I visited a dealer who equips spraying contractors working rice, vineyards and wet ground. They want a battery-electric multirotor crop-spraying drone to sell and service themselves, about 100 a year. It is a mid-priced product: cost matters, but a machine standing idle in the season costs them more.

What they need:
- Tank of 100 L and a load of 120 kg. Ready to fly with batteries but no load, 137 kg.
- One flight empties the tank in 10 minutes at most and lands with a tenth of the charge left.
- Droplet size must be adjustable from the ground while spraying.
- With a full load, one failed rotor or one dead battery must still allow a landing. The operator also needs an emergency stop separate from the flight radio, and no single fault in it may stop the rotors in the air.
- It travels standing on a trailer, within 1.6 m by 1.6 m and 2.6 m high. One person makes it ready for road or flight without tools.
- Batteries are changed by one person without tools, 25 kg each at most. The contractors' chargers serve packs of 89 V nominal.
- The filling gun needs a clear opening of 90 mm.
- It lands on rough headlands at up to 0.4 m/s with a full load.
- It is wetted with pesticide and liquid fertiliser, and hosed down every evening. The dealer's mechanics must be able to change damaged units with ordinary hand tools.

We are a small maker with printing, sheet-metal work, turning, milling, welding and sawing. Outside we can use foundries, forges, moulders of plastics and rubber, extruders, composite shops, platers, and makers of motors and electronics.

## Design

**What the brief asks of the structure**

At the target mass the drone takes off at 257 kg. I estimate that mine will weigh 156 kg empty, so I size for 276 kg, or 2,708 N. Hover is then 338 N per rotor with eight rotors. For the structure I take 600 N at a motor, its thrust at peak torque.

**1. Eight rotors, because one may fail**

Six rotors are simpler. But if one of six stops, balancing lift, tilt and yaw leaves four that each carry a quarter of the weight, 677 N. The chosen motor and propeller give 565 N at 3,000 rpm. With eight, the busiest rotors carry about 0.177 of the weight, 480 N.

The motors sit on a 3,100 mm circle, 1,186 mm apart, and turn 1,240 mm propellers. These discs overlap by 54 mm, so every second pod hangs inverted and the blade planes lie 244 mm apart. A flat ring with 30 mm between tips would need arms about 110 mm longer. The price is some lift lost in the overlap.

**2. Direct drive, near its limit**

A 142 x 28 mm outer-rotor motor turns each propeller directly, with no gearbox to seal. It needs 18.5 N m at 257 kg, so 18.5 x 276/257 = 19.9 N m at full load. It is rated at 20 N m and peaks at 35.

Two 6004 bearings, 32 mm apart, take thrust both ways, so upright and inverted motors are alike. The blades fold on 10 mm shoulder bolts. At 3,000 rpm a blade pulls with about 6.6 kN, which is 6,600/(2 x 78.5) = 42 MPa in double shear.

**3. Arms that fold upward**

- Folded down, an arm would reach 1,278 mm below a hinge that is only 996 mm up.
- Folded sideways, eight arms of this length would cross one another before they fitted the trailer.
- Folded up, they stand 2.27 m high, and the lances set a width and length of 1.39 m.

Each arm turns on a 12 mm bolt, 350 mm from the centre. A 12 mm lock pin sits 52 mm below it. Thrust gives 600 x 1.2 = 720 N m, so the pin carries 13.8 kN plus the nut's preload; it is rated at 62 kN. A hand-turned M60 nut takes out the play. A sprung plunger catches the arm in both positions.

Upright arms are carbon tube, 50 x 2 mm. At the sleeve's mouth the stress is 654,000/3,480 = 188 MPa. Inverted arms carry no lance, and in the same tube their twist would lie at about 29 Hz, among the rotors' 28 to 50 Hz. They get a 6 mm wall wound mainly at 45 degrees. In the upright tubes' fibre I estimate that at 104 Hz, only 4 % above the blades' beat of up to 100 Hz, and a thicker wall would take the bore that the leads need. So their fibre is stiffer, 294 GPa instead of 230: the shear modulus is 25 x 294/230 = 32 GPa, and the twist 104 x √(32/25) = 118 Hz.

**4. A hub that is structure and dry box**

Two 7075 plates, 4 mm thick and 80 mm apart, hold eight forks. A 10 mm dowel in each plate takes the arm's moment: 770 N m/0.084 m = 9.2 kN, or 262 MPa on the 3.5 mm of hole left beside its chamfer. Carbon plates would be lighter, but the lower plate alone has 37 threads, and each would need an insert. I accept the mass.

Gasketed dome, rubber walls, fork bungs and cable glands close the hub. A membrane lets the barometer breathe. No liquid hose enters it.

**5. Power and stopping**

Two packs of 89 V and 36 Ah feed common copper rings, with a 160 A fuse for each arm. Loaded hover draws 480 x (276/257)^1.5, or about 535 A. One pack's cells give 36 x 20 = 720 A. Its plug and monitor are rated at 500 A continuous, so one pack alone overloads them by 7 % until about 12 kg has been sprayed.

The hand-held stop opens two channels, each with its own converter, fuse, relay, receiver and aerial. With one receiver for both, a single false trip would stop every rotor. The sender too has two circuits, each with its own cell and key, and the keys lie side by side under one thumb. Either channel keeps the rotors enabled; only both keys together stop them. The machine itself has no stop button, which would be shared again: for work between the rotors both battery plugs are pulled.

**6. Spinning discs for the droplets**

With pressure nozzles, droplet size is tied to flow. A 100 mm toothed disc under each upright pod sets it by speed instead. At 3 L/min and 7,000 rpm it needs 0.05 kg/s x 0.05² x 733 = 0.092 N m, from a 0.1 N m motor. Two 8 L/min diaphragm pumps should deliver about 11 L/min in all.

The finest droplets cost time: at 15,000 rpm a disc can throw only about 1.5 L/min.

**7. Tank, batteries and legs**

The tank is HDPE, 590 x 680 x 425 mm without its spout, and has a 4.5 mm wall. It holds about 125 L to the roof, which leaves air above 100 L. Four hangers carry it on rubber pads.

Each battery hangs by two bushes in open hooks. Slacken two star knobs, pull the plug, lift 20 mm and draw it out sideways.

Two bent 40 x 2 mm aluminium hoops form the legs, on carbon skids with rubber balls. The metal soles stand 13 mm off the ground. Skids and balls yield an estimated 7 mm under 2.5 kN, so 13 mm takes up about 30 J while the rotors still carry the weight.

**How it is made, at 100 a year**

- Plates and cradle ends: laser-cut, then tapped in jigs. Rails are also bent.
- Forks, pod collars and leg clamps: sawn from extrusions, because one section gives most of the shape.
- Pods, arm sleeves and hangers: milled. Motor parts and nozzle bodies: turned.
- Tank and battery cases: rotationally moulded, with fittings welded or pressed in afterwards. Dome and lids: vacuum-formed with draft.
- Lance cone, nozzle housing and disc: injection-moulded, 400 of each a year. Walls, bungs and skid caps: pressed in rubber.
- Bought: carbon tubes and blades, motor windings and magnets, drives, cells, pumps, sensors and connectors.

**Leads and hoses**

Two 16 mm² power leads and the signal leads run inside each arm, tied into a rubber bung at its fork. Folding draws about 52 mm of lead out. The spare length lies loosely in the tube, and a shock cord pulls it back. Each spray hose enters its fork from below and runs without a joint to the nozzle.

**Assembly and service**

1. Screw forks and posts to the lower plate; fit walls, converters, rings and fuses.
2. Build the landing gear and clamp it under the hub.
3. Fit the upper plate, tray and electronics, then cradles and hangers.
4. Slide in the fitted-out tank from the front.
5. Build the arms on the bench, pin them into their forks and plug them in.
6. Check motor directions on a bench supply; fit dome, propellers and batteries.

With the dome off, a damaged arm comes away after one bolt, the lock pin, the nut, the catch, its bung and plugs, and on upright arms the hose and the disc's supply plug under the tray. The dome lifts off after eight screws and the satellite receiver.

**Check against the brief**

- 100 L: met, with about 25 L of air room.
- 120 kg load: to be tested; hover takes an estimated 19.9 of 20 N m, and hot days leave no continuous margin. But spraying down from 276 to 156 kg, a root mean square of 219 kg, heats the motors like a steady 18.5 x 219/257 = 15.8 N m. The test is to hover a full tank on a hot day until a tenth of the charge is left.
- 137 kg empty: missed, at an estimated 156 kg. The aluminium plates and hoops are part of it. They weigh about 8 kg, so carbon there can't save 19 kg. Question to the dealer: is 156 kg acceptable, or a dearer redesign of the whole frame?
- Tank emptied in 10 minutes with a tenth of the charge left: to be tested. 100/11 = 9.1 minutes at a mean of about 34 kW takes 5.2 of 6.4 kWh. Long transit flights will break it, and so will the finest droplets: 4 x 1.5 = 6 L/min takes 17 minutes. Question to the dealer: down to which droplet size, and how far from the trailer, must the ten minutes hold? Finer spray at full flow needs stronger disc motors and a larger 48 V supply. On full tanks the controller caps the discs at about 6,700 rpm, because 120 kg in 100 L is 1.2 kg/L: 8,000/1.2 = 6,700.
- Droplet size adjustable: met. Above about 8,000 rpm the flow must drop, and with liquid of 1.2 kg/L above 6,700.
- One rotor failed: to be tested; 480 of 565 N, but at about 27 N m, above the motors' rated 20, so only for a landing.
- One battery dead: to be tested, because of the 7 % overload. Only a landing is asked for, so one pack's plugs, monitor and 50 mm² leads must be shown on the bench to carry 600 A for two minutes.
- Separate stop: met, on its own 868 MHz link. A dead key or a sticking relay would leave the rotors running, so the controller arms only after it has seen each relay drop and pick up. No single fault stopping the rotors: met. A false trip, a stuck key or a dead converter, fuse or relay opens one channel; the other keeps the rotors enabled, and the controller lands. Each drive's enable has its own diodes and 1 kΩ, so a chafed enable wire draws only 12 V/1 kΩ = 12 mA and stops no rotor but its own.
- Trailer space: met, 1.39 x 1.39 x 2.27 m within 1.6 x 1.6 x 2.6 m.
- Folding without tools: met. By one person: missed, as each arm has about 7 kg near its outer end to be raised to 2.2 m, and an arm that slips could hit that person. Each hinge needs a gas spring, whose force, mass and room beside lock pin, catch and dome have to be worked out.
- Battery: met, about 22 kg of the 25 allowed, of which 19 kg is the cells in their frame. No tools.
- 89 V: met, 24 cells x 3.7 V = 88.8 V.
- Filler: met, 108 mm clear at the strainer's mouth, and 90 mm down to about 75 mm deep.
- Landing at 0.4 m/s: 22 J against about 30 J on level ground; to be tested. On a rough headland one skid may land first, with only half of that, 15 J, before its soles strike. The force in legs and clamps must be worked out for that case.
- Spray and hosing: to be tested, above all on the hub's seals and the open motors. The nozzle bodies are bare aluminium, which copper sprays and acid fertilisers pit, so they must first be made of stainless steel 316, about 1.8 kg more in all; acid fertilisers would eat through anodising too.
- Hand tools for repair: met for arms, dome and batteries; bonded tubes are changed as whole arms.
- Mid-price: not costed; the parts list must be priced before release.

The inverted arm's twist is an estimated 18 % above the top blade beat, but the blades' own stiffness is unknown. A tap test on a finished arm must confirm it before the machine flies, and the first flights must measure it under thrust.

**Still to be drawn: gas springs**

The model that follows doesn't have them, and they hold up its release. Their weight, and the 1.8 kg for steel nozzle bodies, must still go into the 276 kg, and into the 156 kg before the dealer is asked.

design.py (build123d, millimetres) builds the pieces and their assembly, and ends with product, the parts list, where each made piece names the folder of its shop programs. Its other words: bodies: what moves as one, the first standing still; joins: how the copies of a body hold; joints: a tree, each at 0 in the pose drawn; stops: copies that meet at the end of a range; cables: drawn only; order: each copy with the way it comes from, and how far; show: about six seconds of the product at work; carries: the load of its use; yearly: how many are made in a year; spec: the ratings, loads, sizes and flows of such a product; drives: what moves each axis; tools: tool points with their payload; balances: it walks, flies, swims or balances. Part 1 of 5:

FILE: design.py
"""Eight-rotor crop sprayer: 100 L tank, 3100 mm motor circle, 120 kg of load."""

import math
from functools import cache

from build123d import *


# ---------------------------------------------------------------- layout
ARMS, FIRST_ARM = 8, -112.5  # odd arms stand upright and carry a lance, even ones hang inverted
ARM_Z, MOTOR_R = 970, 1550
BLADE_ANGLES = (-30, 30, 62, 115, 160, 17, 62, 125)  # from +x, rotor by rotor
CLEAR = {3: 3.4, 4: 4.5, 5: 5.5, 6: 6.6, 8: 9, 10: 11}
PITCH = {3: 0.5, 4: 0.7, 5: 0.8, 6: 1, 8: 1.25, 10: 1.5}
LEAD_IN = 0.5
SLIP = 0.1  # on the diameter of a seat
GROUND_PLAY, DRAWN_PLAY = 0.2, 0.4  # the same for ground carbon tube, and for drawn aluminium tube, whose seats are filled with epoxy
PANEL_PLAY = 0.4  # round a threaded neck in a laser-cut hole

# ---------------------------------------------------------------- hub
PLATE_T, HUB_GAP = 4, 80
LOWER_R, UPPER_R, UPPER_OPENING = 318, 310, 230
HUB_BOTTOM, HUB_FLOOR = ARM_Z - HUB_GAP / 2 - PLATE_T, ARM_Z - HUB_GAP / 2
HUB_CEILING, HUB_DECK = ARM_Z + HUB_GAP / 2, ARM_Z + HUB_GAP / 2 + PLATE_T
POST_D, POST_R, POST_THREAD = 14, 250, 14
TRAY_R, TRAY_GRID, TRAY_WINDOW = 140, (200, 60), (100, 36)  # the tray lifts off the bus and the converters
GASKET_T, GASKET_GAP, GASKET_IN, SPACER_D = 6, 4, 294, 8  # closed-cell foam, squeezed down to the spacers
DOME_R, DOME_T, DOME_DRAFT, DOME_EDGE, DOME_LAP = 322, 2.3, 3, 7, 2  # the skirt sheds rain past the lower plate, and takes a hose's jet off the walls behind it
CROWN_R, CROWN_H, DOME_SCREW_R = 268, 64, 302
DOME_SEAT = HUB_DECK + GASKET_GAP
MAST_AT, MAST_D, MAST_BORE, MAST_H, MAST_THREAD = (0, -282), 14, 6, 98, 10
MAST_STUD, MAST_RELIEF, MAST_FLAT, STUD_FLAT = 9, (4.3, 1.5), 6, 4.2  # flats at both ends keep the compass's heading
MAST_PLUG = (8, 10, 6)  # diameter, depth in the mast, height over it; the receiver pulls off it and frees the dome
RECEIVER_D, RECEIVER_H, RECEIVER_BOSS, RECEIVER_SEAT = 88, 20, 24, 16
MAST_GROMMET_HOLE = 18
WALL_R, WALL_T, WALL_RIM, WALL_GRIP = 299, 3, 7, 0.4  # rubber walls shut the hub between the forks; walls, forks and the screws of the lower plate are bedded in sealant
GLAND_D, GLAND_PITCH, GLAND_L, GLAND_FLATS, GLAND_H, GLAND_NUT = 25, 1.5, 10, 30, 30, (32, 6)  # M25 cable glands
GLAND_LEADS = {"front": (8, (5, 5, 5)), "rear": (11, (4, 6, 4, 4, 6))}  # the circle of an insert's holes, and their diameters
MEMBRANE_R, MEMBRANE_ANGLE = 215, 135  # a vent lets the barometer breathe

# electrics in the hub
BUS_R, BUS_W, BUS_T, BUS_LIFT = {"minus": 131, "plus": 159}, 22, 3, 20
BUS_TAP_ANGLES = {"Pump supply-1": -45, "Converter-1": 225, "Converter-2": 45}
FUSE_X, FUSE_PITCH, FUSE_D, FUSE_L, TAG_W, TAG_T = 184, 42, 18, 26, 13, 2  # BS 88-4 fuse, size LET, between an ear of the plus ring and its arm's socket
SOCKET_X, SOCKET_SIZE, PLUG_H = 157, (30, 40, 16), 18
MAIN_R, MAIN_SHROUD, MAIN_FLANGE, MAIN_PLUG_H = 154, (80, 30, 12), (106, 36, 6), 26
MAIN_POLES, MAIN_SIGNAL, MAIN_PITCH = {"minus": -25, "plus": 7}, 29, 92  # along the socket: two 14 mm contacts, the signal pins, and between its screws
LEAD_CLAMP, LEAD_CLAMP_R, LEAD_CLAMP_PITCH = (30, 53, 26), 285, 29  # twin clamp DIN 3015-3
CONVERTER, CONVERTER_AT = (90, 44, 24), ((0, -62), (0, 62))
PUMP_SUPPLY = (150, 72, 62)
CONTROLLER, CONTROLLER_AT, DAMPER_GRID, DAMPER_SIZE = (110, 76, 26), (0, -58), (126, 56), 15
RADIO, RADIO_AT = (70, 40, 16), (0, 112)
CUTOFF, CUTOFF_AT = (30, 28, 16), ((30, -118), (-30, -118))  # a receiver for each stop channel
AERIALS, AERIAL_L, AERIAL_THREAD = ((-276, -45), (276, -45), (276, 45), (-276, 45)), 85, 10  # they hang under the metal of the hub: two of the radio, one of each cut-off receiver
BOARD, BOARD_AT, BOARD_GRID, BOARD_LIFT = (186, 90, 1.6), (0, 43), (176, 80), 8
HEADERS = {**{f"arm {n}": (side * 86, 15 * i - 22.5) for side, arms in ((1, (2, 3, 4, 5)), (-1, (1, 8, 7, 6))) for i, n in enumerate(arms)},
           **{name: (x, -38) for name, x in (("disc 1", -76), ("battery 1", -58), ("battery 2", -44), ("cut-off 2", -20), ("cut-off 1", 20), ("meter", 42), ("radar", 58), ("disc 3", 76))},
           **{name: (x, -24) for name, x in (("controller", -49), ("safety", -30), ("drives", 6), ("payload", 49))},
           **{name: (x, 38) for name, x in (("disc 7", -76), ("pump 1", -62), ("supply 2", -44), ("level", 13), ("supply 1", 44), ("pump 2", 62), ("disc 5", 76))}}
EAR, EAR_T = 8, 3  # a cased unit's screws stand this far beyond its ends
TEE_R, TEE_ANGLES, TEE_FOOT, TEE_RUN, TEE_H = 205, (-135, 45), (16, 16), 18, 48  # under the lower plate, so that no hose or joint lies among the electrics
LOOMS = {"front": (0, -195), "rear": (0, 195)}

# ---------------------------------------------------------------- arm root (x outward from the hub's axis)
HINGE_X, PIN_Z, PIN_D, PIN_GRIP = 350, 26, 12, 70  # at peak thrust the lock pin carries 16 kN
FORK_W, FORK_WALL, FORK_CORNER, FORK_ROOM = PIN_GRIP - 0.5, 8, 6, 56
FORK_FROM, FORK_TO = 235, 418
BUNG_L, BUNG_T, BUNG_FLANGE, BUNG_SLEEVE, BUNG_GRIP = 22, 3, 4, (2, 10), 0.5  # a rubber bung shuts the hub and anchors the leads; wall and length of its sleeves
HOSE_X, HOSE_HOLE, HOSE_BORE = 304, 10, 7  # the hose comes in from below, outside the bung
LEAD_Y = 9  # half the distance between the two power leads
# a lead's diameter, its place in the bung (y, z), and its lane in sleeve and tube (radius, angle from y)
LEADS = {"plus": (9, (-LEAD_Y, -10), (LEAD_Y, 180)), "minus": (9, (LEAD_Y, -10), (LEAD_Y, 0)), "signal": (4, (18, 10), (11, 55)),
         "disc signal": (4, (0, 10), (11, 90)), "disc supply": (4, (-18, 10), (11, 125))}
LEAD_BUSH = (30, 40, 3, 20)  # the leads slide through it as the arm folds: bore, flange, its thickness, length
DOWEL_X, DOWEL_D, FORK_GRID = 267, 10, (34, 32)  # a dowel takes the arm's moment into each plate, and four screws hold it down
DOWEL_GRIP = 0.02  # the dowel is pressed into the fork, whose hole is reamed so much under size
KNUCKLE_R = 12  # the spread arm lies on its stop with the pin holes in line, so that the pin is free
TONGUE_W, TONGUE_CORNER, TONGUE_TO = 56, 5, 414
BUSH_D, BUSH_L, BUSH_FLANGE, BUSH_T = 14, 12, 20, 1  # flanged composite bush 12 x 14 x 12
SLOT_W = TONGUE_W + 2 * BUSH_T + 0.2
NOSE_D, NOSE_PITCH, NOSE_ROOT, NOSE_TO, CABLE_BORE, CABLE_MOUTH = 60, 2, 57, 460, 34, 2
NUT_D, NUT_L, NUT_GRIP, NUT_END_D, NUT_TURNS = 78, 28, 14, 68, 2  # run against the fork's cheeks, it draws the arm out against bolt and pin, and no play is left
CATCH_THREAD, CATCH_PITCH, CATCH_L, CATCH_D, CATCH_TRAVEL, CATCH_HOLE = 16, 1.5, 26, 10, 8, 10.5  # an index plunger snaps into the spread and into the raised arm
CROSS_X, PEG_SEAT = 388, (11, 3)  # cross and tail screw stand deep in their seats and end flush with the tube's bore, clear of the leads
TUBE_D, TUBE_FROM = 50, 366
# The rotors turn at 28 to 50 Hz. A lance's inertia puts the twist of an upright arm under that, at 16 Hz; an inverted arm has none,
# and its thick tube, wound at 45 degrees, puts the twist above the beat of the two blades.
TUBE_WALLS = {"Arm tube": 2, "Stiff tube": 6}

# ---------------------------------------------------------------- pod (origin where motor and arm axes cross, z toward the motor)
POD_FLATS, POD_BOTTOM, POD_TOP, POD_DECK, POD_CORNER = 148, -30, 42, 5, 6
TAIL_X, TAIL_W, TAIL_SCREW_X = -118, 72, -108
SPIGOT_D, SPIGOT_X, SLIT_W, SLIT_END = 58, -184, 4, -122  # the slits run on 11 past the collar, which so bears only on what can close
TUBE_END, POD_SEAT = -96, TUBE_D + SLIP  # the tube is bonded over the whole seat, and the collar is drawn up while the epoxy is wet
ROOM_R, ROOM_LEAN, ROOM_BACK, ROOM_CORNER = 70, 110, -92, 11  # ROOM_LEAN: where the round front runs out into the straight flanks
LEDGE_Y, LEDGE_Z = 30, 28  # the drive lies on these ledges in thermal paste, and the pod is its heat sink
VENT_D, VENT_R, VENT_ANGLES = 16, 53, (-22, 0, 22, 158, 180, 202)  # the phase leads rise through the first three
LIGHT_AT, LIGHT_Z, LIGHT_T, LIGHT_R, LIGHT_DEPTH = 43, 6, 8, 40, 22  # a lens in each flank of the tail, lit by the drive; LIGHT_AT: along the flank
COVER_T = 2.5
COVER_SCREWS = [(x, side * y) for x, y in ((69, 28.5), (-28.5, 69), (-106, 33)) for side in (1, -1)]
COLLAR_D, COLLAR_L, LUG_W, LUG_TOP, LUG_SLIT, LUG_SCREW_Z = 70, 52, 34, 68, 3, 46
LUG_SCREW_X = (13, 39)
DRIVE, DRIVE_GRID, DRIVE_SIGNAL_Y = (66, 120, 42), (82, 80), 30  # it lies across the pod
PHASE_X, PHASE_SOCKET, PHASE_PLUG, PHASE_PIN = 8, (14, 22), (12, 20), (8, 16)  # sealed 8 mm contacts under the drive: their mouths, and each part's diameter and length

# ---------------------------------------------------------------- motor
SHAFT_D, BEARING_D, BEARING_W, BEARING_RACE = 20, 42, 12, 27  # 6004 bearings with C3 play
BEARING_GRIP = 0.025  # N7: the aluminium seat grips up to 70 C and leaves the balls their play, and retaining compound holds beyond that
SHAFT_PLAY, SHAFT_SHORT, BEARING_SPACER = 0.01, 0.5, (25, 36, 3)  # the shaft slides in, and its screw clamps the inner rings on a spacer; diameter, and that and the width of its centring rib
FOOT_D, FOOT_PCD, FOOT_SPIGOT, FOOT_Z = 80, 60, 48, 38
STATOR_D, STATOR_BORE, STATOR_Z, STATOR_H, SLOTS = 142, 70, 52, 28, 36
KEY_D, KEY_R, KEY_ANGLE = 3, 37.5, 90
CARRIER_TOP = 82
RING_D, RING_WALL, RING_Z, RING_TOP, MAGNET_T, POLES = 156, 3, 50, 84, 3.2, 42
FLANGE_D, FLANGE_Z, BELL_Z, WEB_T, BOSS_D, BELL_TOP = 52, 84, 94, 3, 56, 108
PILOT_D, PROP_PCD = 16, 40  # propeller seat: 16 mm pilot, four M6 on a 40 mm circle
BELL_VENT_D, BELL_VENT_R, BELL_VENTS = 25, 49, 8
END_WASHER = (8.4, 24, 2)
SHAFT_WASHER = (8.4, 23, 4)  # DIN 6340, thick and hardened: it bridges from the screw's head to the inner ring, clear of the shaft's end

# ---------------------------------------------------------------- propeller
PROP_R, PIVOT_X = 620, 45
CLAMP_T, CLAMP_W, CLAMP_END_R = 6, 50, 19
POST_SIZE, POST_CORNER = (42, 50), 6
ROOT_T, ROOT_R, NECK_L, WASHER_T, WASHER_D = 14, 22, 42, 1, 36
PIVOT_D = 10  # a blade pulls on it with 6.6 kN at 3000 rpm
BLADE_HOLE = PIVOT_D + SLIP
DISC_SPRING, DISC_SPRING_H = (10.2, 20, 0.8), 1  # DIN 2093 B 20, 1.35 high when free: a pair under each blade bolt's head presses with 650 N
CLAMP_TOP = BELL_TOP + CLAMP_T + ROOT_T + 2 * WASHER_T
BLADE_Z = CLAMP_TOP - WASHER_T - ROOT_T / 2
# distance from the pivot, chord, thickness, pitch angle, sweep of the mid-chord
BLADE_ROWS = [(30, 38, 12, 0, 0), (60, 46, 12, 7, 0), (110, 66, 11, 17, -3), (180, 90, 10, 18, -6), (260, 102, 9, 14, -7), (350, 100, 8, 11, -5),
              (440, 91, 6, 9, -2), (510, 78, 5, 8, 0), (550, 62, 4, 7, 1), (568, 42, 3, 7, 2), (PROP_R - PIVOT_X, 18, 2, 7, 2)]

# ---------------------------------------------------------------- lance
SHELL_T = 2.5
CONE_R, CONE_Z, CONE_END = 66, -108, -128
STEM_D, STEM_WALL, STEM_TOP, STEM_END = 50, 1.5, -110, -242
HOUSING_TOP, HOUSING_END, HOUSING_D = -224, -308, 70
BODY_TOP, BODY_END, BODY_END_D, BODY_SCREW_Z = -298, -330, 60, -303
SPINNER_D, SPINNER_L, SPINNER_Z, SPINNER_PCD = 28, 56, -318, 19  # a 28 mm motor with two M3 on 19 mm
JOURNAL_D, SPINDLE_D, SPINDLE_FLAT, SLINGER, DISC_WASHER = 6, 5, 2, (5.05, 10, 1), (4.3, 9, 0.8)  # the disc is clamped between two washers against the spindle's shoulder
CHAMBER_D, CHAMBER_Z, FEED_R, SEAL_D, SEAL_W = 54, -326, 22, 12, 4  # seat of a lip seal 6 x 12 x 4
LANCE_HOSE_R, LANCE_HOLE, PORT_R, PORT_Z = 44, 7, 31, -320  # the hose leaves the cone and runs down outside the stem to an elbow, which stands on a flat
DISC_D, DISC_TOP, DISC_KNEE, DISC_END, DISC_T = 100, -331, -347, -356, 2.2
DISC_HUB_R, DISC_HUB_END, DISC_DECK, DISC_TEETH = 5.5, -345, -339, 36
VANES, VANE_T, CELL_LEAN = 6, 1.5, 3

# ---------------------------------------------------------------- landing gear
LEG_D, LEG_WALL, LEG_Y, SPLAY, HOOP_BEND = 40, 2, 235, 5.5, 100
# Under 257 kg the skids sag 4 and the balls 3, of the 13 under the tees' soles. Together they take up 32 J, a touch-down at 0.5 m/s; beyond that the soles are the stop.
SKID_X, SKID_Z, SKID_L, SKID_WALL = 440, 36, 1330, 4
BALL_D, BALL_Y, BALL_SLEEVE_D, BALL_SLEEVE_L, BALL_GRIP = 2 * SKID_Z, 655, 50, 52, 1.2
TEE_D, TEE_TOP, TEE_SEAT, TEE_SCREW_Z, TEE_SPOT, TEE_SOLE = 54, 100, 28, 70, 25, 23  # the sole is level, though the tee leans with its leg
BRACE_D, BRACE_WALL, BRACE_AT = 30, 1.5, 177  # along the leg from the skid
STRUT_D, STRUT_WALL = 12, 1.5  # a sleeve inside the leg takes the brace screw's pull
BRACE_FOOT_D, BRACE_FOOT = 36, (13, 44, 70)  # from the leg's axis: start, the tube's seat, end
SADDLE_H, SADDLE_L, SADDLE_PITCH, SADDLE_W, SADDLE_GAP, CAP_T, SADDLE_THREAD = 40, 36, 56, 70, 1, 8, 14
SADDLE_PIN, SADDLE_FOOT = (4, 18), 5  # a pin in each saddle finds its hole in the hoop
HOOP_Z, HOOP_CLAMP_X = HUB_BOTTOM - SADDLE_H, 162
LEG_CLAMPS = (506, 686)  # along the leg from the skid
STAY, STAY_EDGE = (315, 548), 11  # x and z of the third screw that ties a tank hanger to its cradle

# ---------------------------------------------------------------- cradles and batteries
# A battery hangs by two bushes in the hooks of its cradle. With plug off and knobs slack it is lifted HOOK_LIFT and drawn out sideways, its outer rail with it.
CASE, CASE_X, CASE_Z, CASE_CORNER, CASE_T, CASE_PLAY = (155, 374, 345), 553, 380, 14, 3, 4
CASE_STEP, CASE_STEP_Z = 6, 693  # the collar that carries the lid
CASE_GRID = (100, 300)  # the case is only a cover, screwed to the underside of the cells' frame
BAND = (605, 690)
END_T, END_Y = 4, LEG_Y - SADDLE_H
RAIL_T, RAIL_BEND, RAIL_FLANGE, INNER_RAIL_Z, RAIL_PITCH, RAIL_WINDOWS = 2, 2, 24, 530, 58, 6
RAIL_SCREW = 15  # from the inner rail's face
RAIL_SCREW_Z = {"outer": (625, 670), "inner": (550, 675)}
KNOB_Z, KNOB_TAB, KNOB_WASHER, HOOK_W, HOOK_LIFT = 575, 60, (10.5, 30, 2.5), 15.5, 20
CASE_HOLE, CASE_BUSH_D, CASE_BUSH_NECK, CASE_BUSH_LEAD = 34, 28, (15, 3.5), 2
HOOK_PLAY = 1  # at each end, for the battery to slide in; the knob then draws the springy hook in against the bush, with 60 N and 70 MPa
LOUVRE_W, LOUVRE_PITCH, LOUVRE_L, LOUVRE_AT, LOUVRE_COUNT = 10, 18, 80, (-64, 445), 7  # in the inner face; the cells warm by 20 K in a flight, and cool on the ground
HOOD, HOOD_T, HOOD_FLANGE, HOOD_Z, HOOD_DRAFT = (134, 102, 12), 2, 10, 390, 5  # it covers the louvres, and opens only downward
WEEP_D, WEEP_GRID = 8, (136, 240)  # holes in the edge of the floor drain the case
LID_T, LID_PLAY, LID_Z, LID_DRAFT, LID_EDGE, LID_SCREW_OUT = 2, 0.5, 702, 3, 10, 3.7
LID_LINE = [(-140, 803), (-80, 732), (10, 732), (45, 764), (135, 764)]  # y and z of the head, the handle's hollow and the plug's flat
LID_SCREW_Z, LID_SCREW_Y, LID_BUSH_D, LID_BUSH_OUT = 711, 120, 7, 0.8
OUTLET_Y, BUTTON_Y, BUTTON_D = 90, -55, 16
BUTTON_HEAD, BUTTON_SEAL, BUTTON_SEAL_T = 19, 1.9, 2.5  # the nut squeezes the seal this far, and a little less where the lid is drawn thin
HANDLE_Y, HANDLE_PITCH, HANDLE_H, HANDLE_BAR, HANDLE_POST, HANDLE_HOLE = -15, 116, 55, (20, 28), 125, 20  # on posts from the cells' frame
CELLS, CELLS_CORNER, CELL_PAD, CELL_PAD_Y = (141, 360, 230), 6, (120, 40, 6), 150  # the pads are squeezed to 4, and air passes between them
CELL_COLLAR, CELL_COLLAR_DOWN, CELL_COLLAR_GRIP = 10, 13, 1.5  # foam round the top of the cells parts the terminals' room from the vented one
MONITOR, MONITOR_AT, MONITOR_POST, CELL_POLES = (90, 200, 26), (0, 40), (22, 15), (50, -80)  # its M8 terminals stand on posts; distance and y of those for the cells
LINK_T, LINK_W, LINK_BEND, LINK_STEP = 3, 20, 3, 40  # the socket is bolted to the monitor by two copper links, and the lid goes on over it

# ---------------------------------------------------------------- tank
TANK_W, TANK_L, TANK_CUT, TANK_T, TANK_EDGE = 590, 680, 62, 4.5, 20
TANK_Z, TANK_BELT, TANK_TOP = 405, (580, 780), 830  # the facets between lie at 45 degrees
SPOUT_AT, SPOUT_TILT, SPOUT_R, SPOUT_TAPER, SPOUT_L, SPOUT_BLEND = (0, -365, 815), 25, 95, 15, 190, 10
# Neck, blocks, bosses and combs are welded on in a jig, since the tank's mould takes no inserts
NECK_D, NECK_PITCH, NECK_BORE, NECK_FLANGE, NECK_T, NECK_H = 130, 4, 112, 150, 6, 30
CAP_D, CAP_TOP, BREATHER_D = 146, 6, 10
CAP_SEAL, CAP_SEAL_T = 2.5, 3  # 40 Shore A, so that a hand squeezes it this far
STRAINER_RIM = (118, 3)  # its seat in the neck
PAD_L, PAD_T, PAD_DOWN = 40, 10, 44  # PAD_DOWN: down the side facet from the belt
PAD_GAP, PAD_SPACER_D = 8, 12  # 50 Shore A, squeezed this far by a screw that tightens on a spacer
HANGER_T, HANGER_W, HANGER_HOLE = 14, 28, 15  # the wide hole takes up the moulding's scatter
BLOCK, BLOCK_BORE, BLOCK_RECESS = (120, 70, 12), 12, (21, 2.5)  # welded on, it spreads a hanger's load up to the tank's edge
TANK_BOSS_D, BOSS_H, BOSS_THREAD = 22, 9, 8  # spin-weld boss with a blind M5 insert, on the unpierced wall
COMB_T, COMB_H, COMB_END, TANK_LANE = 8, 12, 8, 7  # leads and hoses snap into combs, TANK_LANE off the wall
COMBS, FRONT_COMB_X, REAR_COMB_Z = {"front": {0: 5, 9: 5, 18: 5}, "rear": {0: 8, 14: 6, 24: 4}}, -116, 620  # a slot's place: its diameter
PUMP, PUMP_AT, PUMP_GRID = (92, 140, 68), ((-49, 50), (49, 50)), (72, 56)
PUMP_PLATE, PUMP_PLATE_T, PUMP_PLATE_GRID = (200, 196), 4, (124, 172)
OUTFLOW_Y, OUTFLOW_D, OUTFLOW_HOLE = -108, 70, 40
LEVEL_Y, LEVEL_D, LEVEL_HOLE = 60, 58, 30
CAMERA, CAMERA_Z = (60, 46, 78), 614
METER, METER_AT = (80, 56, 44), (-12, 52)  # across, and down the front facet from the belt
RADAR_D, RADAR_H, RADAR_AT = 108, 34, (-130, 84)
DRAIN_D, DRAIN_HOLE, DRAIN_AT = 44, 24, (-50, 212)

UP, DOWN = (Align.CENTER, Align.CENTER, Align.MIN), (Align.CENTER, Align.CENTER, Align.MAX)
SIDES = (-1, 1)


def sin(a):
    return math.sin(math.radians(a))


def cos(a):
    return math.cos(math.radians(a))


def tan(a):
    return math.tan(math.radians(a))


def polar(r, a):
    return r * cos(a), r * sin(a)


def circle(pcd, count, start=0):
    return [polar(pcd / 2, start + 360 * i / count) for i in range(count)]


def grid(size, at=(0, 0)):
    return [(at[0] + i * size[0] / 2, at[1] + j * size[1] / 2) for i in SIDES for j in SIDES]


def ears(size, at=(0, 0)):
    return [(at[0] + i * (size[0] / 2 + EAR), at[1]) for i in SIDES]


def facing(at, way, x=None):
    """A place whose z axis points that way."""
    return Plane(origin=at, z_dir=way, x_dir=x).location


def turned(profile):
    """A solid of revolution about z, from its points (r, z); a third number rounds that corner."""
    with BuildPart() as part:
        with BuildSketch(Plane.XZ) as half:
            with BuildLine():
                Polyline(*[p[:2] for p in profile], close=True)
            make_face()
            for r, z, radius in [p for p in profile if len(p) == 3]:
                fillet(half.vertices().sort_by_distance((r, z))[0], radius)
        revolve(axis=Axis.Z)
    return part.part


def rod(d, z0, z1):
    return Solid.make_cylinder(d / 2, abs(z1 - z0), Plane.XY.offset(min(z0, z1)))


def drillings(d, depth, places):
    """Holes that enter at each place against its z axis."""
    return [at * rod(d, 0, -depth) for at in places]


def on(points, z=0, way=1):
    """Places at a height, looking up or down."""
    return [Pos(x, y, z) * Rot(0 if way > 0 else 180, 0, 0) for x, y in points]


def tapped(d, full, places):
    """Blind threads, each with the tap drill's run-out under it."""
    core, deep = (d - PITCH[d]) / 2, full + 3 * PITCH[d]
    hole = turned([(0, 0), (d / 2, 0), (d / 2, -full), (core, -full), (core, -deep), (0, -deep - core / tan(59))])
    return [at * hole for at in places]


def lead_ins(d, places, size=LEAD_IN):
    """Countersinks at the mouths of holes."""
    return [at * turned([(0, 0), (d / 2 + size, 0), (d / 2, -size), (0, -size)]) for at in places]


def at_arms(*points):
    """Points of an arm's root, round all the arms."""
    return [(x * cos(a) - y * sin(a), x * sin(a) + y * cos(a)) for a in ARM_ANGLES for x, y in points]


def tube(d, wall, length):
    return turned([(d / 2 - wall, 0), (d / 2, 0), (d / 2, length), (d / 2 - wall, length)])


ARM_ANGLES = [FIRST_ARM + 360 / ARMS * k for k in range(ARMS)]
RIM_POSTS, TRAY_POSTS = circle(2 * POST_R, ARMS), grid(TRAY_GRID)
POSTS = RIM_POSTS + TRAY_POSTS
DOME_SCREWS = circle(2 * DOME_SCREW_R, ARMS)
FORK_SCREWS, DOWELS = grid(FORK_GRID, (DOWEL_X, 0)), circle(2 * DOWEL_X, ARMS, FIRST_ARM)
ROOT_SCREWS, HOSE_HOLES = at_arms(*FORK_SCREWS), at_arms((HOSE_X, 0))  # at the arms without a hose these holes are drains
HOOP_SCREWS = [(x, y + s * SADDLE_PITCH / 2) for x, y in grid((2 * HOOP_CLAMP_X, 2 * LEG_Y)) for s in SIDES]
BRANCH = {"minus": (BUS_R["minus"], 0), "fused": (FUSE_X, 0), "plus": (FUSE_X, -FUSE_PITCH)}  # the three screws of an arm's socket and fuse
BUS_SCREWS = at_arms(*BRANCH.values())
BUS_TAPS = {pole: [polar(r, a) for a in BUS_TAP_ANGLES.values()] for pole, r in BUS_R.items()}
MAIN_TERMINALS = {pole: circle(2 * (MAIN_R + x), 2) for pole, x in MAIN_POLES.items()}
MAIN_WINDOW, MAIN_SCREWS = (MAIN_SHROUD[0] + 1, MAIN_SHROUD[1] + 1, 6), circle(MAIN_PITCH, 2)
HUB_MAIN_SCREWS, LEAD_CLAMPS = [p for x, _ in MAIN_SCREWS for p in circle(2 * (MAIN_R + x), 2)], circle(2 * LEAD_CLAMP_R, 2)
CONVERTER_SCREWS = [p for at in CONVERTER_AT for p in ears(CONVERTER, at)] + ears(PUMP_SUPPLY)
TEES = [polar(TEE_R, a) for a in TEE_ANGLES]
TEE_SCREWS = [polar(r, a) for a in TEE_ANGLES for r, _ in ears(TEE_FOOT, (TEE_R, 0))]
LOWER_TAPS = {4: CONVERTER_SCREWS + TEE_SCREWS, 6: BUS_SCREWS + LEAD_CLAMPS, 8: [polar(MEMBRANE_R, MEMBRANE_ANGLE)]}
GLAND_HOLES = {loom: circle(pcd, len(leads), -90) for loom, (pcd, leads) in GLAND_LEADS.items()}
BOARD_HOLES = grid(BOARD_GRID) + circle(BOARD_GRID[1], 2, 90)
BOARD_SCREWS, TRAY_UNIT_SCREWS = [(BOARD_AT[0] + x, BOARD_AT[1] + y) for x, y in BOARD_HOLES], ears(RADIO, RADIO_AT) + [p for at in CUTOFF_AT for p in ears(CUTOFF, at)]
TRAY_TAPS = {3: BOARD_SCREWS, 4: grid(DAMPER_GRID, CONTROLLER_AT) + TRAY_UNIT_SCREWS}


# ================================================================ hub
def make_lower_plate():
    with BuildPart() as part:
        with BuildSketch():
            Circle(LOWER_R)
            for d, points in ((CLEAR[6], ROOT_SCREWS + POSTS + HOOP_SCREWS), (DOWEL_D, DOWELS), *LOWER_TAPS.items(), (CLEAR[5], HUB_MAIN_SCREWS), (HOSE_HOLE, HOSE_HOLES),
                              (GLAND_D + PANEL_PLAY, LOOMS.values()), (AERIAL_THREAD + PANEL_PLAY, AERIALS)):
                with Locations(*points):
                    Circle(d / 2, mode=Mode.SUBTRACT)
            with PolarLocations(MAIN_R, 2):
                RectangleRounded(*MAIN_WINDOW, mode=Mode.SUBTRACT)
        extrude(amount=PLATE_T)
        add(lead_ins(DOWEL_D, on(DOWELS, 0, -1)) + lead_ins(HOSE_HOLE, on(HOSE_HOLES, 0, -1), 1), mode=Mode.SUBTRACT)
    return part.part


def make_upper_plate():
    with BuildPart() as part:
        with BuildSketch():
            Circle(UPPER_R)
            Circle(UPPER_OPENING, mode=Mode.SUBTRACT)
            for d, points in ((CLEAR[6], ROOT_SCREWS + RIM_POSTS), (DOWEL_D, DOWELS), (4, DOME_SCREWS), (MAST_THREAD + PANEL_PLAY, [MAST_AT])):
                with Locations(*points):
                    Circle(d / 2, mode=Mode.SUBTRACT)
            with Locations((MAST_AT[0], MAST_AT[1] + STUD_FLAT + SLIP)):  # the mast's hole is a D
                Rectangle(MAST_THREAD, 2, align=(Align.CENTER, Align.MIN))
        extrude(amount=PLATE_T)
        add(lead_ins(DOWEL_D, on(DOWELS, PLATE_T)), mode=Mode.SUBTRACT)
    return part.part


def make_tray():
    with BuildPart() as part:
        with BuildSketch():
            Circle(TRAY_R)
            for d, points in ((CLEAR[6], TRAY_POSTS), *TRAY_TAPS.items()):
                with Locations(*points):
                    Circle(d / 2, mode=Mode.SUBTRACT)
            with Locations(BOARD_AT, CONTROLLER_AT):
                RectangleRounded(*TRAY_WINDOW, 10, mode=Mode.SUBTRACT)
        extrude(amount=PLATE_T)
    return part.part


def make_post():
    r = POST_D / 2
    with BuildPart() as part:
        add(turned([(0, 0), (r - LEAD_IN, 0), (r, LEAD_IN), (r, HUB_GAP - LEAD_IN), (r - LEAD_IN, HUB_GAP), (0, HUB_GAP)]))
        add(tapped(6, POST_THREAD, on([(0, 0)], HUB_GAP) + on([(0, 0)], 0, -1)), mode=Mode.SUBTRACT)
    return part.part


def make_hub_wall():
    """An arc about the hub's axis, from one fork to the next. Its rim is squeezed all round, and its lips fill the forks' round corners."""
    half, high, inner = 180 / ARMS, HUB_GAP + 2 * WALL_GRIP, WALL_R - WALL_RIM
    with BuildPart() as part:
        with BuildSketch(Plane.XZ.rotated((0, 0, -half))), Locations((WALL_R, 0)):
            Rectangle(WALL_RIM, high, align=(Align.MAX, Align.CENTER))
        revolve(axis=Axis.Z, revolution_arc=2 * half)
        for s in SIDES:
            with BuildSketch(Plane.YZ.rotated((0, 0, s * half))):
                RectangleRounded(FORK_W - 2 * WALL_GRIP, HUB_GAP - 2 * WALL_GRIP, FORK_CORNER - WALL_GRIP)
                Rectangle(FORK_W - 2 * FORK_CORNER + 2, 2 * HUB_GAP)
            extrude(amount=FORK_TO, mode=Mode.SUBTRACT)
        with BuildPart(mode=Mode.SUBTRACT):
            with BuildSketch(Plane.YZ):
                RectangleRounded(2 * (inner * sin(half) - FORK_W / 2 * cos(half) - WALL_T), high - 2 * WALL_T, WALL_T)
            extrude(amount=WALL_R)
            Cylinder(WALL_R - WALL_T, high, rotation=(0, 0, 180), mode=Mode.INTERSECT)
    return part.part


def make_dome_gasket():
    with BuildPart() as part:
        with BuildSketch():
            Circle(UPPER_R)
            Circle(GASKET_IN, mode=Mode.SUBTRACT)
            with Locations(*DOME_SCREWS):
                Circle(SPACER_D / 2, mode=Mode.SUBTRACT)
        extrude(amount=GASKET_T)
    return part.part


DOME_SKIRT = DOME_SEAT + DOME_T - HUB_FLOOR + DOME_LAP
NOTCH = (FORK_W + 2, HUB_GAP + 1 + DOME_LAP)


def dome_body(inset, below=0):
    """The dome's outside, or with inset its inside; z = 0 at the skirt's edge."""
    top = DOME_SKIRT - inset
    ball = (CROWN_R**2 + CROWN_H**2) / (2 * CROWN_H)
    centre = DOME_SKIRT + CROWN_H - ball
    foot = math.sqrt((ball - inset) ** 2 - (top - centre) ** 2)
    skirt = DOME_R - inset / cos(DOME_DRAFT)
    with BuildPart() as part:
        with BuildSketch(Plane.XZ) as half:
            with BuildLine():
                Polyline((0, centre + ball - inset), (0, -below), (skirt + below * tan(DOME_DRAFT), -below), (skirt - top * tan(DOME_DRAFT), top), (foot, top))
                RadiusArc((foot, top), (0, centre + ball - inset), inset - ball)
            make_face()
            fillet(half.vertices().sort_by_distance((skirt, top))[0], DOME_EDGE - inset)
            fillet(half.vertices().sort_by_distance((foot, top))[0], 12 + inset)
        revolve(axis=Axis.Z)
    return part.part


def make_dome():
    with BuildPart() as part:
        add(dome_body(0))
        add(dome_body(DOME_T, below=1), mode=Mode.SUBTRACT)
        with PolarLocations(DOME_R, ARMS, FIRST_ARM):
            Box(60, NOTCH[0], 2 * NOTCH[1], mode=Mode.SUBTRACT)
        add(drillings(CLEAR[4], DOME_T, on(DOME_SCREWS, DOME_SKIRT)), mode=Mode.SUBTRACT)
        add(drillings(MAST_GROMMET_HOLE, 10, on([MAST_AT], DOME_SKIRT + 5)), mode=Mode.SUBTRACT)
    return part.part


def mast_profile():
    r, t, c, (root, wide) = MAST_D / 2, MAST_THREAD / 2, 0.7, MAST_RELIEF
    return [(t - c, -MAST_STUD), (t, c - MAST_STUD), (t, -wide), (root, -wide), (root, 0), (r, 0), (r, MAST_H - c), (r - c, MAST_H)]


MAST_FLATS = ((MAST_FLAT, MAST_H - RECEIVER_SEAT - 1, MAST_H), (STUD_FLAT, -MAST_STUD, 0))  # from the axis, and from z to z


def make_mast():
    bore, (plug, deep, _) = MAST_BORE / 2, MAST_PLUG
    with BuildPart() as part:
        add(turned([(bore, -MAST_STUD), *mast_profile(), (plug / 2, MAST_H), (plug / 2, MAST_H - deep), (bore, MAST_H - deep)]))
        for y, low, high in MAST_FLATS:
            with Locations((0, y, low)):
                Box(MAST_D, MAST_D, high - low, align=(Align.CENTER, Align.MIN, Align.MIN), mode=Mode.SUBTRACT)
    return part.part


def bus_ring(pole):
    r, (x, y) = BUS_R[pole], BRANCH[pole]
    with BuildPart() as part:
        with BuildSketch():
            Circle(r + BUS_W / 2)
            if pole == "plus":  # an ear for each fuse
                with PolarLocations(0, ARMS, FIRST_ARM), Locations(((r + x) / 2, y)):
                    SlotCenterToCenter(x - r, TAG_W + 1)
            Circle(r - BUS_W / 2, mode=Mode.SUBTRACT)
            for d, points in ((CLEAR[6], at_arms((x, y))), (CLEAR[8], MAIN_TERMINALS[pole]), (4, BUS_TAPS[pole])):
                with Locations(*points):
                    Circle(d / 2, mode=Mode.SUBTRACT)
        extrude(amount=BUS_T)
    return part.part


def make_plus_ring():
    return bus_ring("plus")


def make_minus_ring():
    return bus_ring("minus")


def make_hub_board():
    with BuildPart() as part:
        with BuildSketch():
            Rectangle(*BOARD[:2])
            with Locations(*BOARD_HOLES):
                Circle(3.2 / 2, mode=Mode.SUBTRACT)
        extrude(amount=BOARD[2])
    return part.part


# ================================================================ arm
SLOT_X = HINGE_X - KNUCKLE_R
PIN_HOLES = {"hinge": (HINGE_X, PIN_Z), "lock": (HINGE_X, -PIN_Z)}
CATCH_AT = (HINGE_X + 2 * PIN_Z, PIN_Z)  # where the lock pin's hole in the raised arm comes to stand
PIN_HOLE = PIN_D + SLIP
TONGUE_H = 2 * (PIN_Z + KNUCKLE_R)
FORK_THREADS = [at for way in SIDES for at in on(FORK_SCREWS, way * HUB_GAP / 2, way)]
FORK_DOWEL_HOLE = DOWEL_D - DOWEL_GRIP
FORK_DOWELS = [at for way in SIDES for at in on([(DOWEL_X, 0)], way * HUB_GAP / 2, way)]
FORK_HOSE = on([(HOSE_X, 0)], -HUB_GAP / 2, -1)
TUBE_SEAT = TUBE_D + GROUND_PLAY
BUNG_HOLES = [(d - BUNG_GRIP, at) for d, at, _ in LEADS.values()]
SLEEVE_END = BUNG_L - BUNG_T - BUNG_SLEEVE[1]
TUBE_L = MOTOR_R + TUBE_END - TUBE_FROM
TUBE_HOLES = (CROSS_X - TUBE_FROM, MOTOR_R + TAIL_SCREW_X - TUBE_FROM)


def on_cheek(at, y):
    """On a side face of fork or tongue, looking out."""
    return facing((at[0], y, at[1]), (0, y, 0), (1, 0, 0))


def fork_section():
    with BuildSketch() as section:
        RectangleRounded(FORK_W, HUB_GAP, FORK_CORNER)
        RectangleRounded(FORK_ROOM, HUB_GAP - 2 * FORK_WALL, 3, mode=Mode.SUBTRACT)
    return section.sketch


def make_root_fork():
    """Its bottom wall stops the spread arm, its top wall the folded one."""
    with BuildPart() as part:
        with BuildSketch(Plane.YZ.offset(FORK_FROM)):
            add(fork_section())
        extrude(amount=FORK_TO - FORK_FROM)
        with BuildSketch():  # the slot, with its lead-in
            half = [(SLOT_X, SLOT_W / 2), (FORK_TO - LEAD_IN, SLOT_W / 2), (FORK_TO, SLOT_W / 2 + LEAD_IN)]
            Polygon(*[(x, -y) for x, y in half], *reversed(half), align=None)
        extrude(amount=HUB_GAP, both=True, mode=Mode.SUBTRACT)
        entries = [on_cheek(at, FORK_W / 2) for at in PIN_HOLES.values()]
        add(drillings(PIN_HOLE, FORK_W, entries) + drillings(CATCH_THREAD, FORK_W / 2, [on_cheek(CATCH_AT, -FORK_W / 2)]), mode=Mode.SUBTRACT)
        for d, places in ((6, FORK_THREADS), (FORK_DOWEL_HOLE, FORK_DOWELS), (HOSE_HOLE, FORK_HOSE)):
            add(drillings(d, FORK_WALL + 1, places), mode=Mode.SUBTRACT)
        add(lead_ins(PIN_HOLE, entries) + lead_ins(FORK_DOWEL_HOLE, FORK_DOWELS), mode=Mode.SUBTRACT)
    return part.part


def make_fork_bung():
    """A cup that opens toward the hub, with its flange on the fork's end, z = 0. Each lead is threaded through a sleeve before its plug goes on, and tied into it."""
    wide, high = FORK_ROOM, HUB_GAP - 2 * FORK_WALL
    with BuildPart() as part:
        with BuildSketch():
            RectangleRounded(wide + 2 * BUNG_GRIP, high + 2 * BUNG_GRIP, 3 + BUNG_GRIP)
        extrude(amount=BUNG_L)
        chamfer(part.faces().sort_by(Axis.Z)[-1].edges(), 1.5)
        with BuildSketch():
            RectangleRounded(wide + 2 * BUNG_FLANGE, high + 2 * BUNG_FLANGE, 3 + BUNG_FLANGE)
        extrude(amount=-BUNG_T)
        with BuildSketch(Plane.XY.offset(-BUNG_T)):
            RectangleRounded(wide - 2 * BUNG_T, high - 2 * BUNG_T, 2)
        extrude(amount=BUNG_L, mode=Mode.SUBTRACT)
        for d, at in BUNG_HOLES:
            add(Pos(*at) * rod(d + 2 * BUNG_SLEEVE[0], SLEEVE_END, BUNG_L))
            add(Pos(*at) * rod(d, SLEEVE_END, BUNG_L), mode=Mode.SUBTRACT)
    return part.part


def tongue_section():
    with BuildSketch() as section:
        RectangleRounded(TONGUE_W, TONGUE_H, TONGUE_CORNER)
    return section.sketch


NOSE_PROFILE = [(NOSE_D / 2 - 1.5, NOSE_TO), (NOSE_D / 2, NOSE_TO - 1.5), (NOSE_D / 2, FORK_TO), (NOSE_ROOT / 2, FORK_TO), (NOSE_ROOT / 2, TONGUE_TO)]
TONGUE_HOLES = ((BUSH_D, PIN_HOLES["hinge"], TONGUE_W), (PIN_HOLE, PIN_HOLES["lock"], TONGUE_W), (CATCH_HOLE, CATCH_AT, CATCH_TRAVEL))  # diameter, place, depth
CROSS_SEAT = on([(CROSS_X, 0)], TONGUE_H / 2)


def make_arm_sleeve():
    back = HINGE_X - KNUCKLE_R
    with BuildPart() as part:
        with BuildSketch(Plane.YZ.offset(back)):
            add(tongue_section())
        extrude(amount=TONGUE_TO - back)
        with BuildSketch(Plane.XZ):  # the knuckle
            with Locations((back, TONGUE_H / 2)):
                Rectangle(2 * KNUCKLE_R, 2 * KNUCKLE_R)
            with Locations(PIN_HOLES["hinge"]):
                Circle(KNUCKLE_R, mode=Mode.SUBTRACT)
        extrude(amount=TONGUE_W, both=True, mode=Mode.SUBTRACT)
        add(Rot(0, 90, 0) * turned([(0, TONGUE_TO), *reversed(NOSE_PROFILE), (0, NOSE_TO)]))
        seat, bore = TUBE_SEAT / 2, CABLE_BORE / 2
        add(Rot(0, 90, 0) * turned([(0, back), (bore + CABLE_MOUTH, back), (bore, back + CABLE_MOUTH), (bore, TUBE_FROM), (seat, TUBE_FROM),
                                    (seat, NOSE_TO - 1), (seat + 1, NOSE_TO), (0, NOSE_TO)]), mode=Mode.SUBTRACT)
        for d, at, depth in TONGUE_HOLES:
            mouths = [on_cheek(at, s * TONGUE_W / 2) for s in SIDES[:1 + (depth == TONGUE_W)]]
            add(drillings(d, depth, mouths[:1]), mode=Mode.SUBTRACT)
            add(lead_ins(d, mouths), mode=Mode.SUBTRACT)
        add(drillings(*PEG_SEAT, CROSS_SEAT) + drillings(6, TONGUE_H / 2, CROSS_SEAT), mode=Mode.SUBTRACT)
    return part.part


NUT_PROFILE = [(NUT_END_D / 2, NUT_L), (NUT_D / 2, NUT_GRIP), (NUT_D / 2, LEAD_IN), (NUT_D / 2 - LEAD_IN, 0)]


def make_arm_nut():
    """Knurled; its back face, z = 0, bears on the ends of the fork's cheeks."""
    with BuildPart() as part:
        add(turned([(NOSE_D / 2, NUT_L), *NUT_PROFILE, (NOSE_D / 2, 0)]))
    return part.part


def arm_tube(name):
    with BuildPart() as part:
        with BuildSketch(Plane.YZ):
            Circle(TUBE_D / 2)
            Circle(TUBE_D / 2 - TUBE_WALLS[name], mode=Mode.SUBTRACT)
        extrude(amount=TUBE_L)
        with Locations(*[(x, 0) for x in TUBE_HOLES]):
            Cylinder(CLEAR[6] / 2, 2 * TUBE_D, mode=Mode.SUBTRACT)
    return part.part


# ================================================================ pod
FOOT_SCREWS = circle(FOOT_PCD, 4, 45)
VENTS = [polar(VENT_R, a) for a in VENT_ANGLES]
DRIVE_SCREWS = grid(DRIVE_GRID)
TAIL_BORE = 44  # the tube ends against the shoulder round it
COVER_THREAD, DRIVE_THREAD, COLLAR_BORE = 10, 7, SPIGOT_D + 0.04
TAIL_SEAT = on([(TAIL_SCREW_X, 0)], POD_TOP)
POD_SIDE = POD_FLATS / 2 * tan(22.5)
FLANK = math.degrees(math.atan2(POD_FLATS / 2 - TAIL_W / 2, -TAIL_X - POD_SIDE))
LIGHTS = [Pos(-POD_SIDE, s * POD_FLATS / 2, LIGHT_Z) * Rot(0, 0, s * FLANK) * Pos(-LIGHT_AT, 0) * Rot(0, 0, s * 90) for s in SIDES]  # x points out of the flank
LIGHT_SLOT = LIGHT_T + 0.2


def pod_outline():
    a, b = POD_FLATS / 2, POD_SIDE
    half = [(a, b), (b, a), (-b, a), (TAIL_X, TAIL_W / 2)]
    with BuildSketch() as outline:
        Polygon(*half, *[(x, -y) for x, y in reversed(half)], align=None)
        fillet(outline.vertices().filter_by(lambda v: v.X > TAIL_X + 1), POD_CORNER)
    return outline.sketch


def pod_room(half_width=None):
    """The room for the drive; above the drive's ledges it is narrower."""
    x, y = polar(ROOM_R, ROOM_LEAN)
    back = (ROOM_R - ROOM_BACK * cos(ROOM_LEAN)) / sin(ROOM_LEAN)
    with BuildSketch() as room:
        with BuildLine():
            ThreePointArc((x, y), (ROOM_R, 0), (x, -y))
            FilletPolyline((x, -y), (ROOM_BACK, -back), (ROOM_BACK, back), (x, y), radius=ROOM_CORNER)
        make_face()
        if half_width:
            Rectangle(4 * ROOM_R, 2 * half_width, mode=Mode.INTERSECT)
            fillet(room.vertices().filter_by(lambda v: abs(abs(v.Y) - half_width) < 0.01), ROOM_CORNER)
    return room.sketch

def make_pod():
    seat = POD_SEAT / 2
    with BuildPart() as part:
        with BuildSketch(Plane.XY.offset(POD_BOTTOM)):
            add(pod_outline())
        extrude(amount=POD_TOP - POD_BOTTOM)
        with BuildSketch(Plane.YZ.offset(SPIGOT_X)):
            Circle(SPIGOT_D / 2)
        extrude(amount=TAIL_X - SPIGOT_X)
        with BuildSketch(Plane.XY.offset(POD_BOTTOM)):
            add(pod_room())
        extrude(amount=LEDGE_Z - POD_BOTTOM, mode=Mode.SUBTRACT)
        with BuildSketch(Plane.XY.offset(LEDGE_Z)):
            add(pod_room(LEDGE_Y))
        extrude(amount=POD_TOP - POD_DECK - LEDGE_Z, mode=Mode.SUBTRACT)
        add(Rot(0, 90, 0) * turned([(0, SPIGOT_X), (seat + 1, SPIGOT_X), (seat, SPIGOT_X + 1), (seat, TUBE_END), (TAIL_BORE / 2, TUBE_END),
                                    (TAIL_BORE / 2, -ROOM_R), (0, -ROOM_R)]), mode=Mode.SUBTRACT)
        with BuildSketch():  # two slits let the collar close the spigot on the tube
            SlotCenterPoint((SPIGOT_X, 0), (SLIT_END, 0), SLIT_W)
        extrude(amount=SPIGOT_D, both=True, mode=Mode.SUBTRACT)
        for d, points in ((FOOT_SPIGOT, [(0, 0)]), (CLEAR[6], FOOT_SCREWS), (VENT_D, VENTS)):
            add(drillings(d, POD_TOP - LEDGE_Z, on(points, POD_TOP)), mode=Mode.SUBTRACT)
        add(drillings(*PEG_SEAT, TAIL_SEAT) + drillings(6, POD_TOP, TAIL_SEAT), mode=Mode.SUBTRACT)
        with Locations(*LIGHTS), Locations((LIGHT_R - LIGHT_DEPTH, 0)):
            Cylinder(LIGHT_R, LIGHT_SLOT, mode=Mode.SUBTRACT)
        add(tapped(4, COVER_THREAD, on(COVER_SCREWS, POD_BOTTOM, -1)) + tapped(4, DRIVE_THREAD, on(DRIVE_SCREWS, LEDGE_Z, -1)), mode=Mode.SUBTRACT)
    return part.part


def make_pod_light():
    """Its flat face lies in the flank, and its round back takes the light from inside the pod."""
    with BuildPart() as part:
        with BuildSketch():
            with Locations((LIGHT_R - LIGHT_DEPTH, 0)):
                Circle(LIGHT_R - SLIP)
            Rectangle(2 * LIGHT_R, 2 * LIGHT_R, align=(Align.MAX, Align.CENTER), mode=Mode.INTERSECT)
        extrude(amount=LIGHT_T / 2, both=True)
    return part.part


def collar_section(bore):
    with BuildSketch() as section:
        Circle(COLLAR_D / 2)
        RectangleRounded(LUG_W, LUG_TOP, 8, align=(Align.CENTER, Align.MIN))
        fillet(section.vertices().filter_by(lambda v: 0 < v.Y < COLLAR_D / 2), 8)
        Circle(bore / 2, mode=Mode.SUBTRACT)
    return section.sketch


def make_pod_collar():
    with BuildPart() as part:
        with BuildSketch(Plane.YZ):
            add(collar_section(COLLAR_BORE))
        extrude(amount=COLLAR_L)
        chamfer(part.faces().sort_by(Axis.X)[-1].inner_wires().edges(), LEAD_IN)
        Box(COLLAR_L, LUG_SLIT, LUG_TOP, align=(Align.MIN, Align.CENTER, Align.MIN), mode=Mode.SUBTRACT)
        for d, way in ((CLEAR[6], 1), (6, -1)):
            add(drillings(d, LUG_W / 2, [facing((x, way * LUG_W / 2, LUG_SCREW_Z), (0, way, 0)) for x in LUG_SCREW_X]), mode=Mode.SUBTRACT)
    return part.part


def cover_outline():
    with BuildSketch() as outline:
        add(pod_outline())
        with Locations(*COVER_SCREWS):
            Circle(CLEAR[4] / 2, mode=Mode.SUBTRACT)
    return outline.sketch


def make_pod_cover():
    with BuildPart() as part:
        with BuildSketch():
            add(cover_outline())
        extrude(amount=COVER_T)
    return part.part


# ================================================================ motor
PROP_SCREWS = circle(PROP_PCD, 4, 45)
FOOT_THREAD, SHAFT_THREAD, KEY_DEPTH = 13, 18, 5
KEY_AT = polar(KEY_R, KEY_ANGLE)
RING_BORE = RING_D - 2 * RING_WALL


def carrier_profile():
    """Outside from the foot up, and the bore from the top down."""
    c, spigot, drum, seat, web = LEAD_IN, FOOT_SPIGOT / 2 - 0.03, STATOR_BORE / 2 - 0.03, (BEARING_D - BEARING_GRIP) / 2, BEARING_D / 2 - 2.5
    outside = [(spigot - c, FOOT_Z), (spigot, FOOT_Z + c), (spigot, POD_TOP), (FOOT_D / 2 + 2, POD_TOP), (FOOT_D / 2 + 2, STATOR_Z), (drum, STATOR_Z),
               (drum, CARRIER_TOP - c), (drum - c, CARRIER_TOP)]
    inside = [(seat + c, CARRIER_TOP), (seat, CARRIER_TOP - c), (seat, CARRIER_TOP - BEARING_W), (web, CARRIER_TOP - BEARING_W), (web, FOOT_Z + BEARING_W),
              (seat, FOOT_Z + BEARING_W), (seat, FOOT_Z + c), (seat + c, FOOT_Z)]
    return outside, inside


def make_stator_carrier():
    with BuildPart() as part:
        add(turned(sum(carrier_profile(), [])))
        add(tapped(6, FOOT_THREAD, on(FOOT_SCREWS, POD_TOP, -1)), mode=Mode.SUBTRACT)
        add(drillings(KEY_D, STATOR_Z - POD_TOP, on([KEY_AT], STATOR_Z)), mode=Mode.SUBTRACT)
    return part.part


SHAFT_END, SPACER_L = FOOT_Z + SHAFT_SHORT, CARRIER_TOP - FOOT_Z - 2 * BEARING_W


def shaft_profile():
    c, r, pilot, top = LEAD_IN, (SHAFT_D - SHAFT_PLAY) / 2, PILOT_D / 2 - 0.02, BELL_TOP + CLAMP_T
    return [(r - c, SHAFT_END), (r, SHAFT_END + c), (r, CARRIER_TOP), (r + 2.5, CARRIER_TOP), (r + 2.5, FLANGE_Z), (FLANGE_D / 2, FLANGE_Z), (FLANGE_D / 2, BELL_Z),
            (pilot, BELL_Z), (pilot, top - c), (pilot - c, top)]


def make_rotor_shaft():
    with BuildPart() as part:
        add(turned([(0, SHAFT_END), *shaft_profile(), (0, BELL_TOP + CLAMP_T)]))
        add(tapped(8, SHAFT_THREAD, on([(0, 0)], SHAFT_END, -1)), mode=Mode.SUBTRACT)
        add(drillings(6, BELL_Z - FLANGE_Z, on(PROP_SCREWS, BELL_Z)), mode=Mode.SUBTRACT)
    return part.part


def spacer_profile():
    """Outside from the top down, and the bore from the bottom up."""
    c, bore, (d, rib, wide) = LEAD_IN, (SHAFT_D + SLIP) / 2, BEARING_SPACER
    top, bottom = (SPACER_L + wide) / 2, (SPACER_L - wide) / 2
    outside = [(d / 2, SPACER_L), (d / 2, top), (rib / 2, top), (rib / 2, bottom), (d / 2, bottom), (d / 2, 0)]
    return outside, [(bore + c, 0), (bore, c), (bore, SPACER_L - c), (bore + c, SPACER_L)]


def make_bearing_spacer():
    """As long as the carrier's web and of the same metal, so that the balls carry no clamping force, cold or warm."""
    with BuildPart() as part:
        add(turned(sum(spacer_profile(), [])))
    return part.part


def bell_profile():
    """Outside from the spigot up, and the inside from the top down."""
    c, spigot, rim, web = LEAD_IN, RING_BORE / 2 - 0.03, RING_TOP - 3, BELL_Z + WEB_T
    outside = [(spigot - c, rim), (spigot, rim + c), (spigot, RING_TOP), (RING_D / 2, RING_TOP), (RING_D / 2, web - 7), (RING_D / 2 - 7, web), (BOSS_D / 2, web),
               (BOSS_D / 2, BELL_TOP - c), (BOSS_D / 2 - c, BELL_TOP)]
    inside = [(PILOT_D / 2, BELL_TOP), (PILOT_D / 2, BELL_Z + c), (PILOT_D / 2 + c, BELL_Z), (spigot - 7, BELL_Z), (spigot - 2.5, BELL_Z - 4.5), (spigot - 2.5, rim)]
    return outside, inside


def make_rotor_bell():
    with BuildPart() as part:
        add(turned(sum(bell_profile(), [])))
        add(drillings(CLEAR[6], BELL_TOP - BELL_Z, on(PROP_SCREWS, BELL_TOP)), mode=Mode.SUBTRACT)
        add(drillings(BELL_VENT_D, WEB_T, on(circle(2 * BELL_VENT_R, BELL_VENTS), BELL_Z + WEB_T)), mode=Mode.SUBTRACT)
    return part.part


def make_stator():
    tooth, coil = 6, 8.4
    with BuildPart() as part:
        with BuildSketch(Plane.XY.offset(STATOR_Z)):
            with PolarLocations(STATOR_D / 2 - 12, SLOTS):
                Rectangle(23.8, tooth)
            Circle(STATOR_D / 2 - 21)
            Circle(STATOR_BORE / 2, mode=Mode.SUBTRACT)
        extrude(amount=STATOR_H)
        with BuildSketch(Plane.XY.offset(STATOR_Z - 5)):
            with PolarLocations(STATOR_D / 2 - 11, SLOTS):
                Rectangle(17, coil)
        extrude(amount=STATOR_H + 10)
        add(drillings(KEY_D + SLIP, KEY_DEPTH + 1, on([KEY_AT], STATOR_Z, -1)), mode=Mode.SUBTRACT)
    return part.part


def make_magnet_ring():
    with BuildPart() as part:
        with Locations((0, 0, RING_Z)):
            add(tube(RING_D, RING_WALL, RING_TOP - RING_Z))
        with BuildSketch(Plane.XY.offset(STATOR_Z)):
            with PolarLocations(RING_BORE / 2, POLES):
                Rectangle(MAGNET_T, 8.5, align=(Align.MAX, Align.CENTER))
        extrude(amount=STATOR_H)
    return part.part


# ================================================================ propeller
PIVOTS = circle(2 * PIVOT_X, 2)
CORNER_TO_PIVOT = (PIVOT_X - POST_SIZE[0] / 2 + POST_CORNER, POST_SIZE[1] / 2 - POST_CORNER)
BLADE_FOLD = round(math.degrees(math.atan2(*CORNER_TO_PIVOT) + math.acos((ROOT_R + POST_CORNER) / math.hypot(*CORNER_TO_PIVOT))) - 0.1, 1)


def clamp_outline():
    with BuildSketch() as outline:
        RectangleRounded(2 * (PIVOT_X + CLAMP_END_R), CLAMP_W, CLAMP_END_R)
    return outline.sketch


def post_outline():
    with BuildSketch() as outline:
        RectangleRounded(*POST_SIZE, POST_CORNER)
    return outline.sketch


def make_lower_clamp():
    with BuildPart() as part:
        with BuildSketch(Plane.XY.offset(BELL_TOP)):
            add(clamp_outline())
        extrude(amount=CLAMP_T)
        with BuildSketch(Plane.XY.offset(BELL_TOP)):
            add(post_outline())
        extrude(amount=CLAMP_TOP - BELL_TOP)
        for d, points in ((PILOT_D, [(0, 0)]), (CLEAR[6], PROP_SCREWS), (BLADE_HOLE, PIVOTS)):
            add(drillings(d, CLAMP_TOP - BELL_TOP, on(points, CLAMP_TOP)), mode=Mode.SUBTRACT)
    return part.part


def make_upper_clamp():
    with BuildPart() as part:
        with BuildSketch():
            add(clamp_outline())
            for d, points in ((CLEAR[6], PROP_SCREWS), (BLADE_HOLE, PIVOTS)):
                with Locations(*points):
                    Circle(d / 2, mode=Mode.SUBTRACT)
        extrude(amount=CLAMP_T)
    return part.part
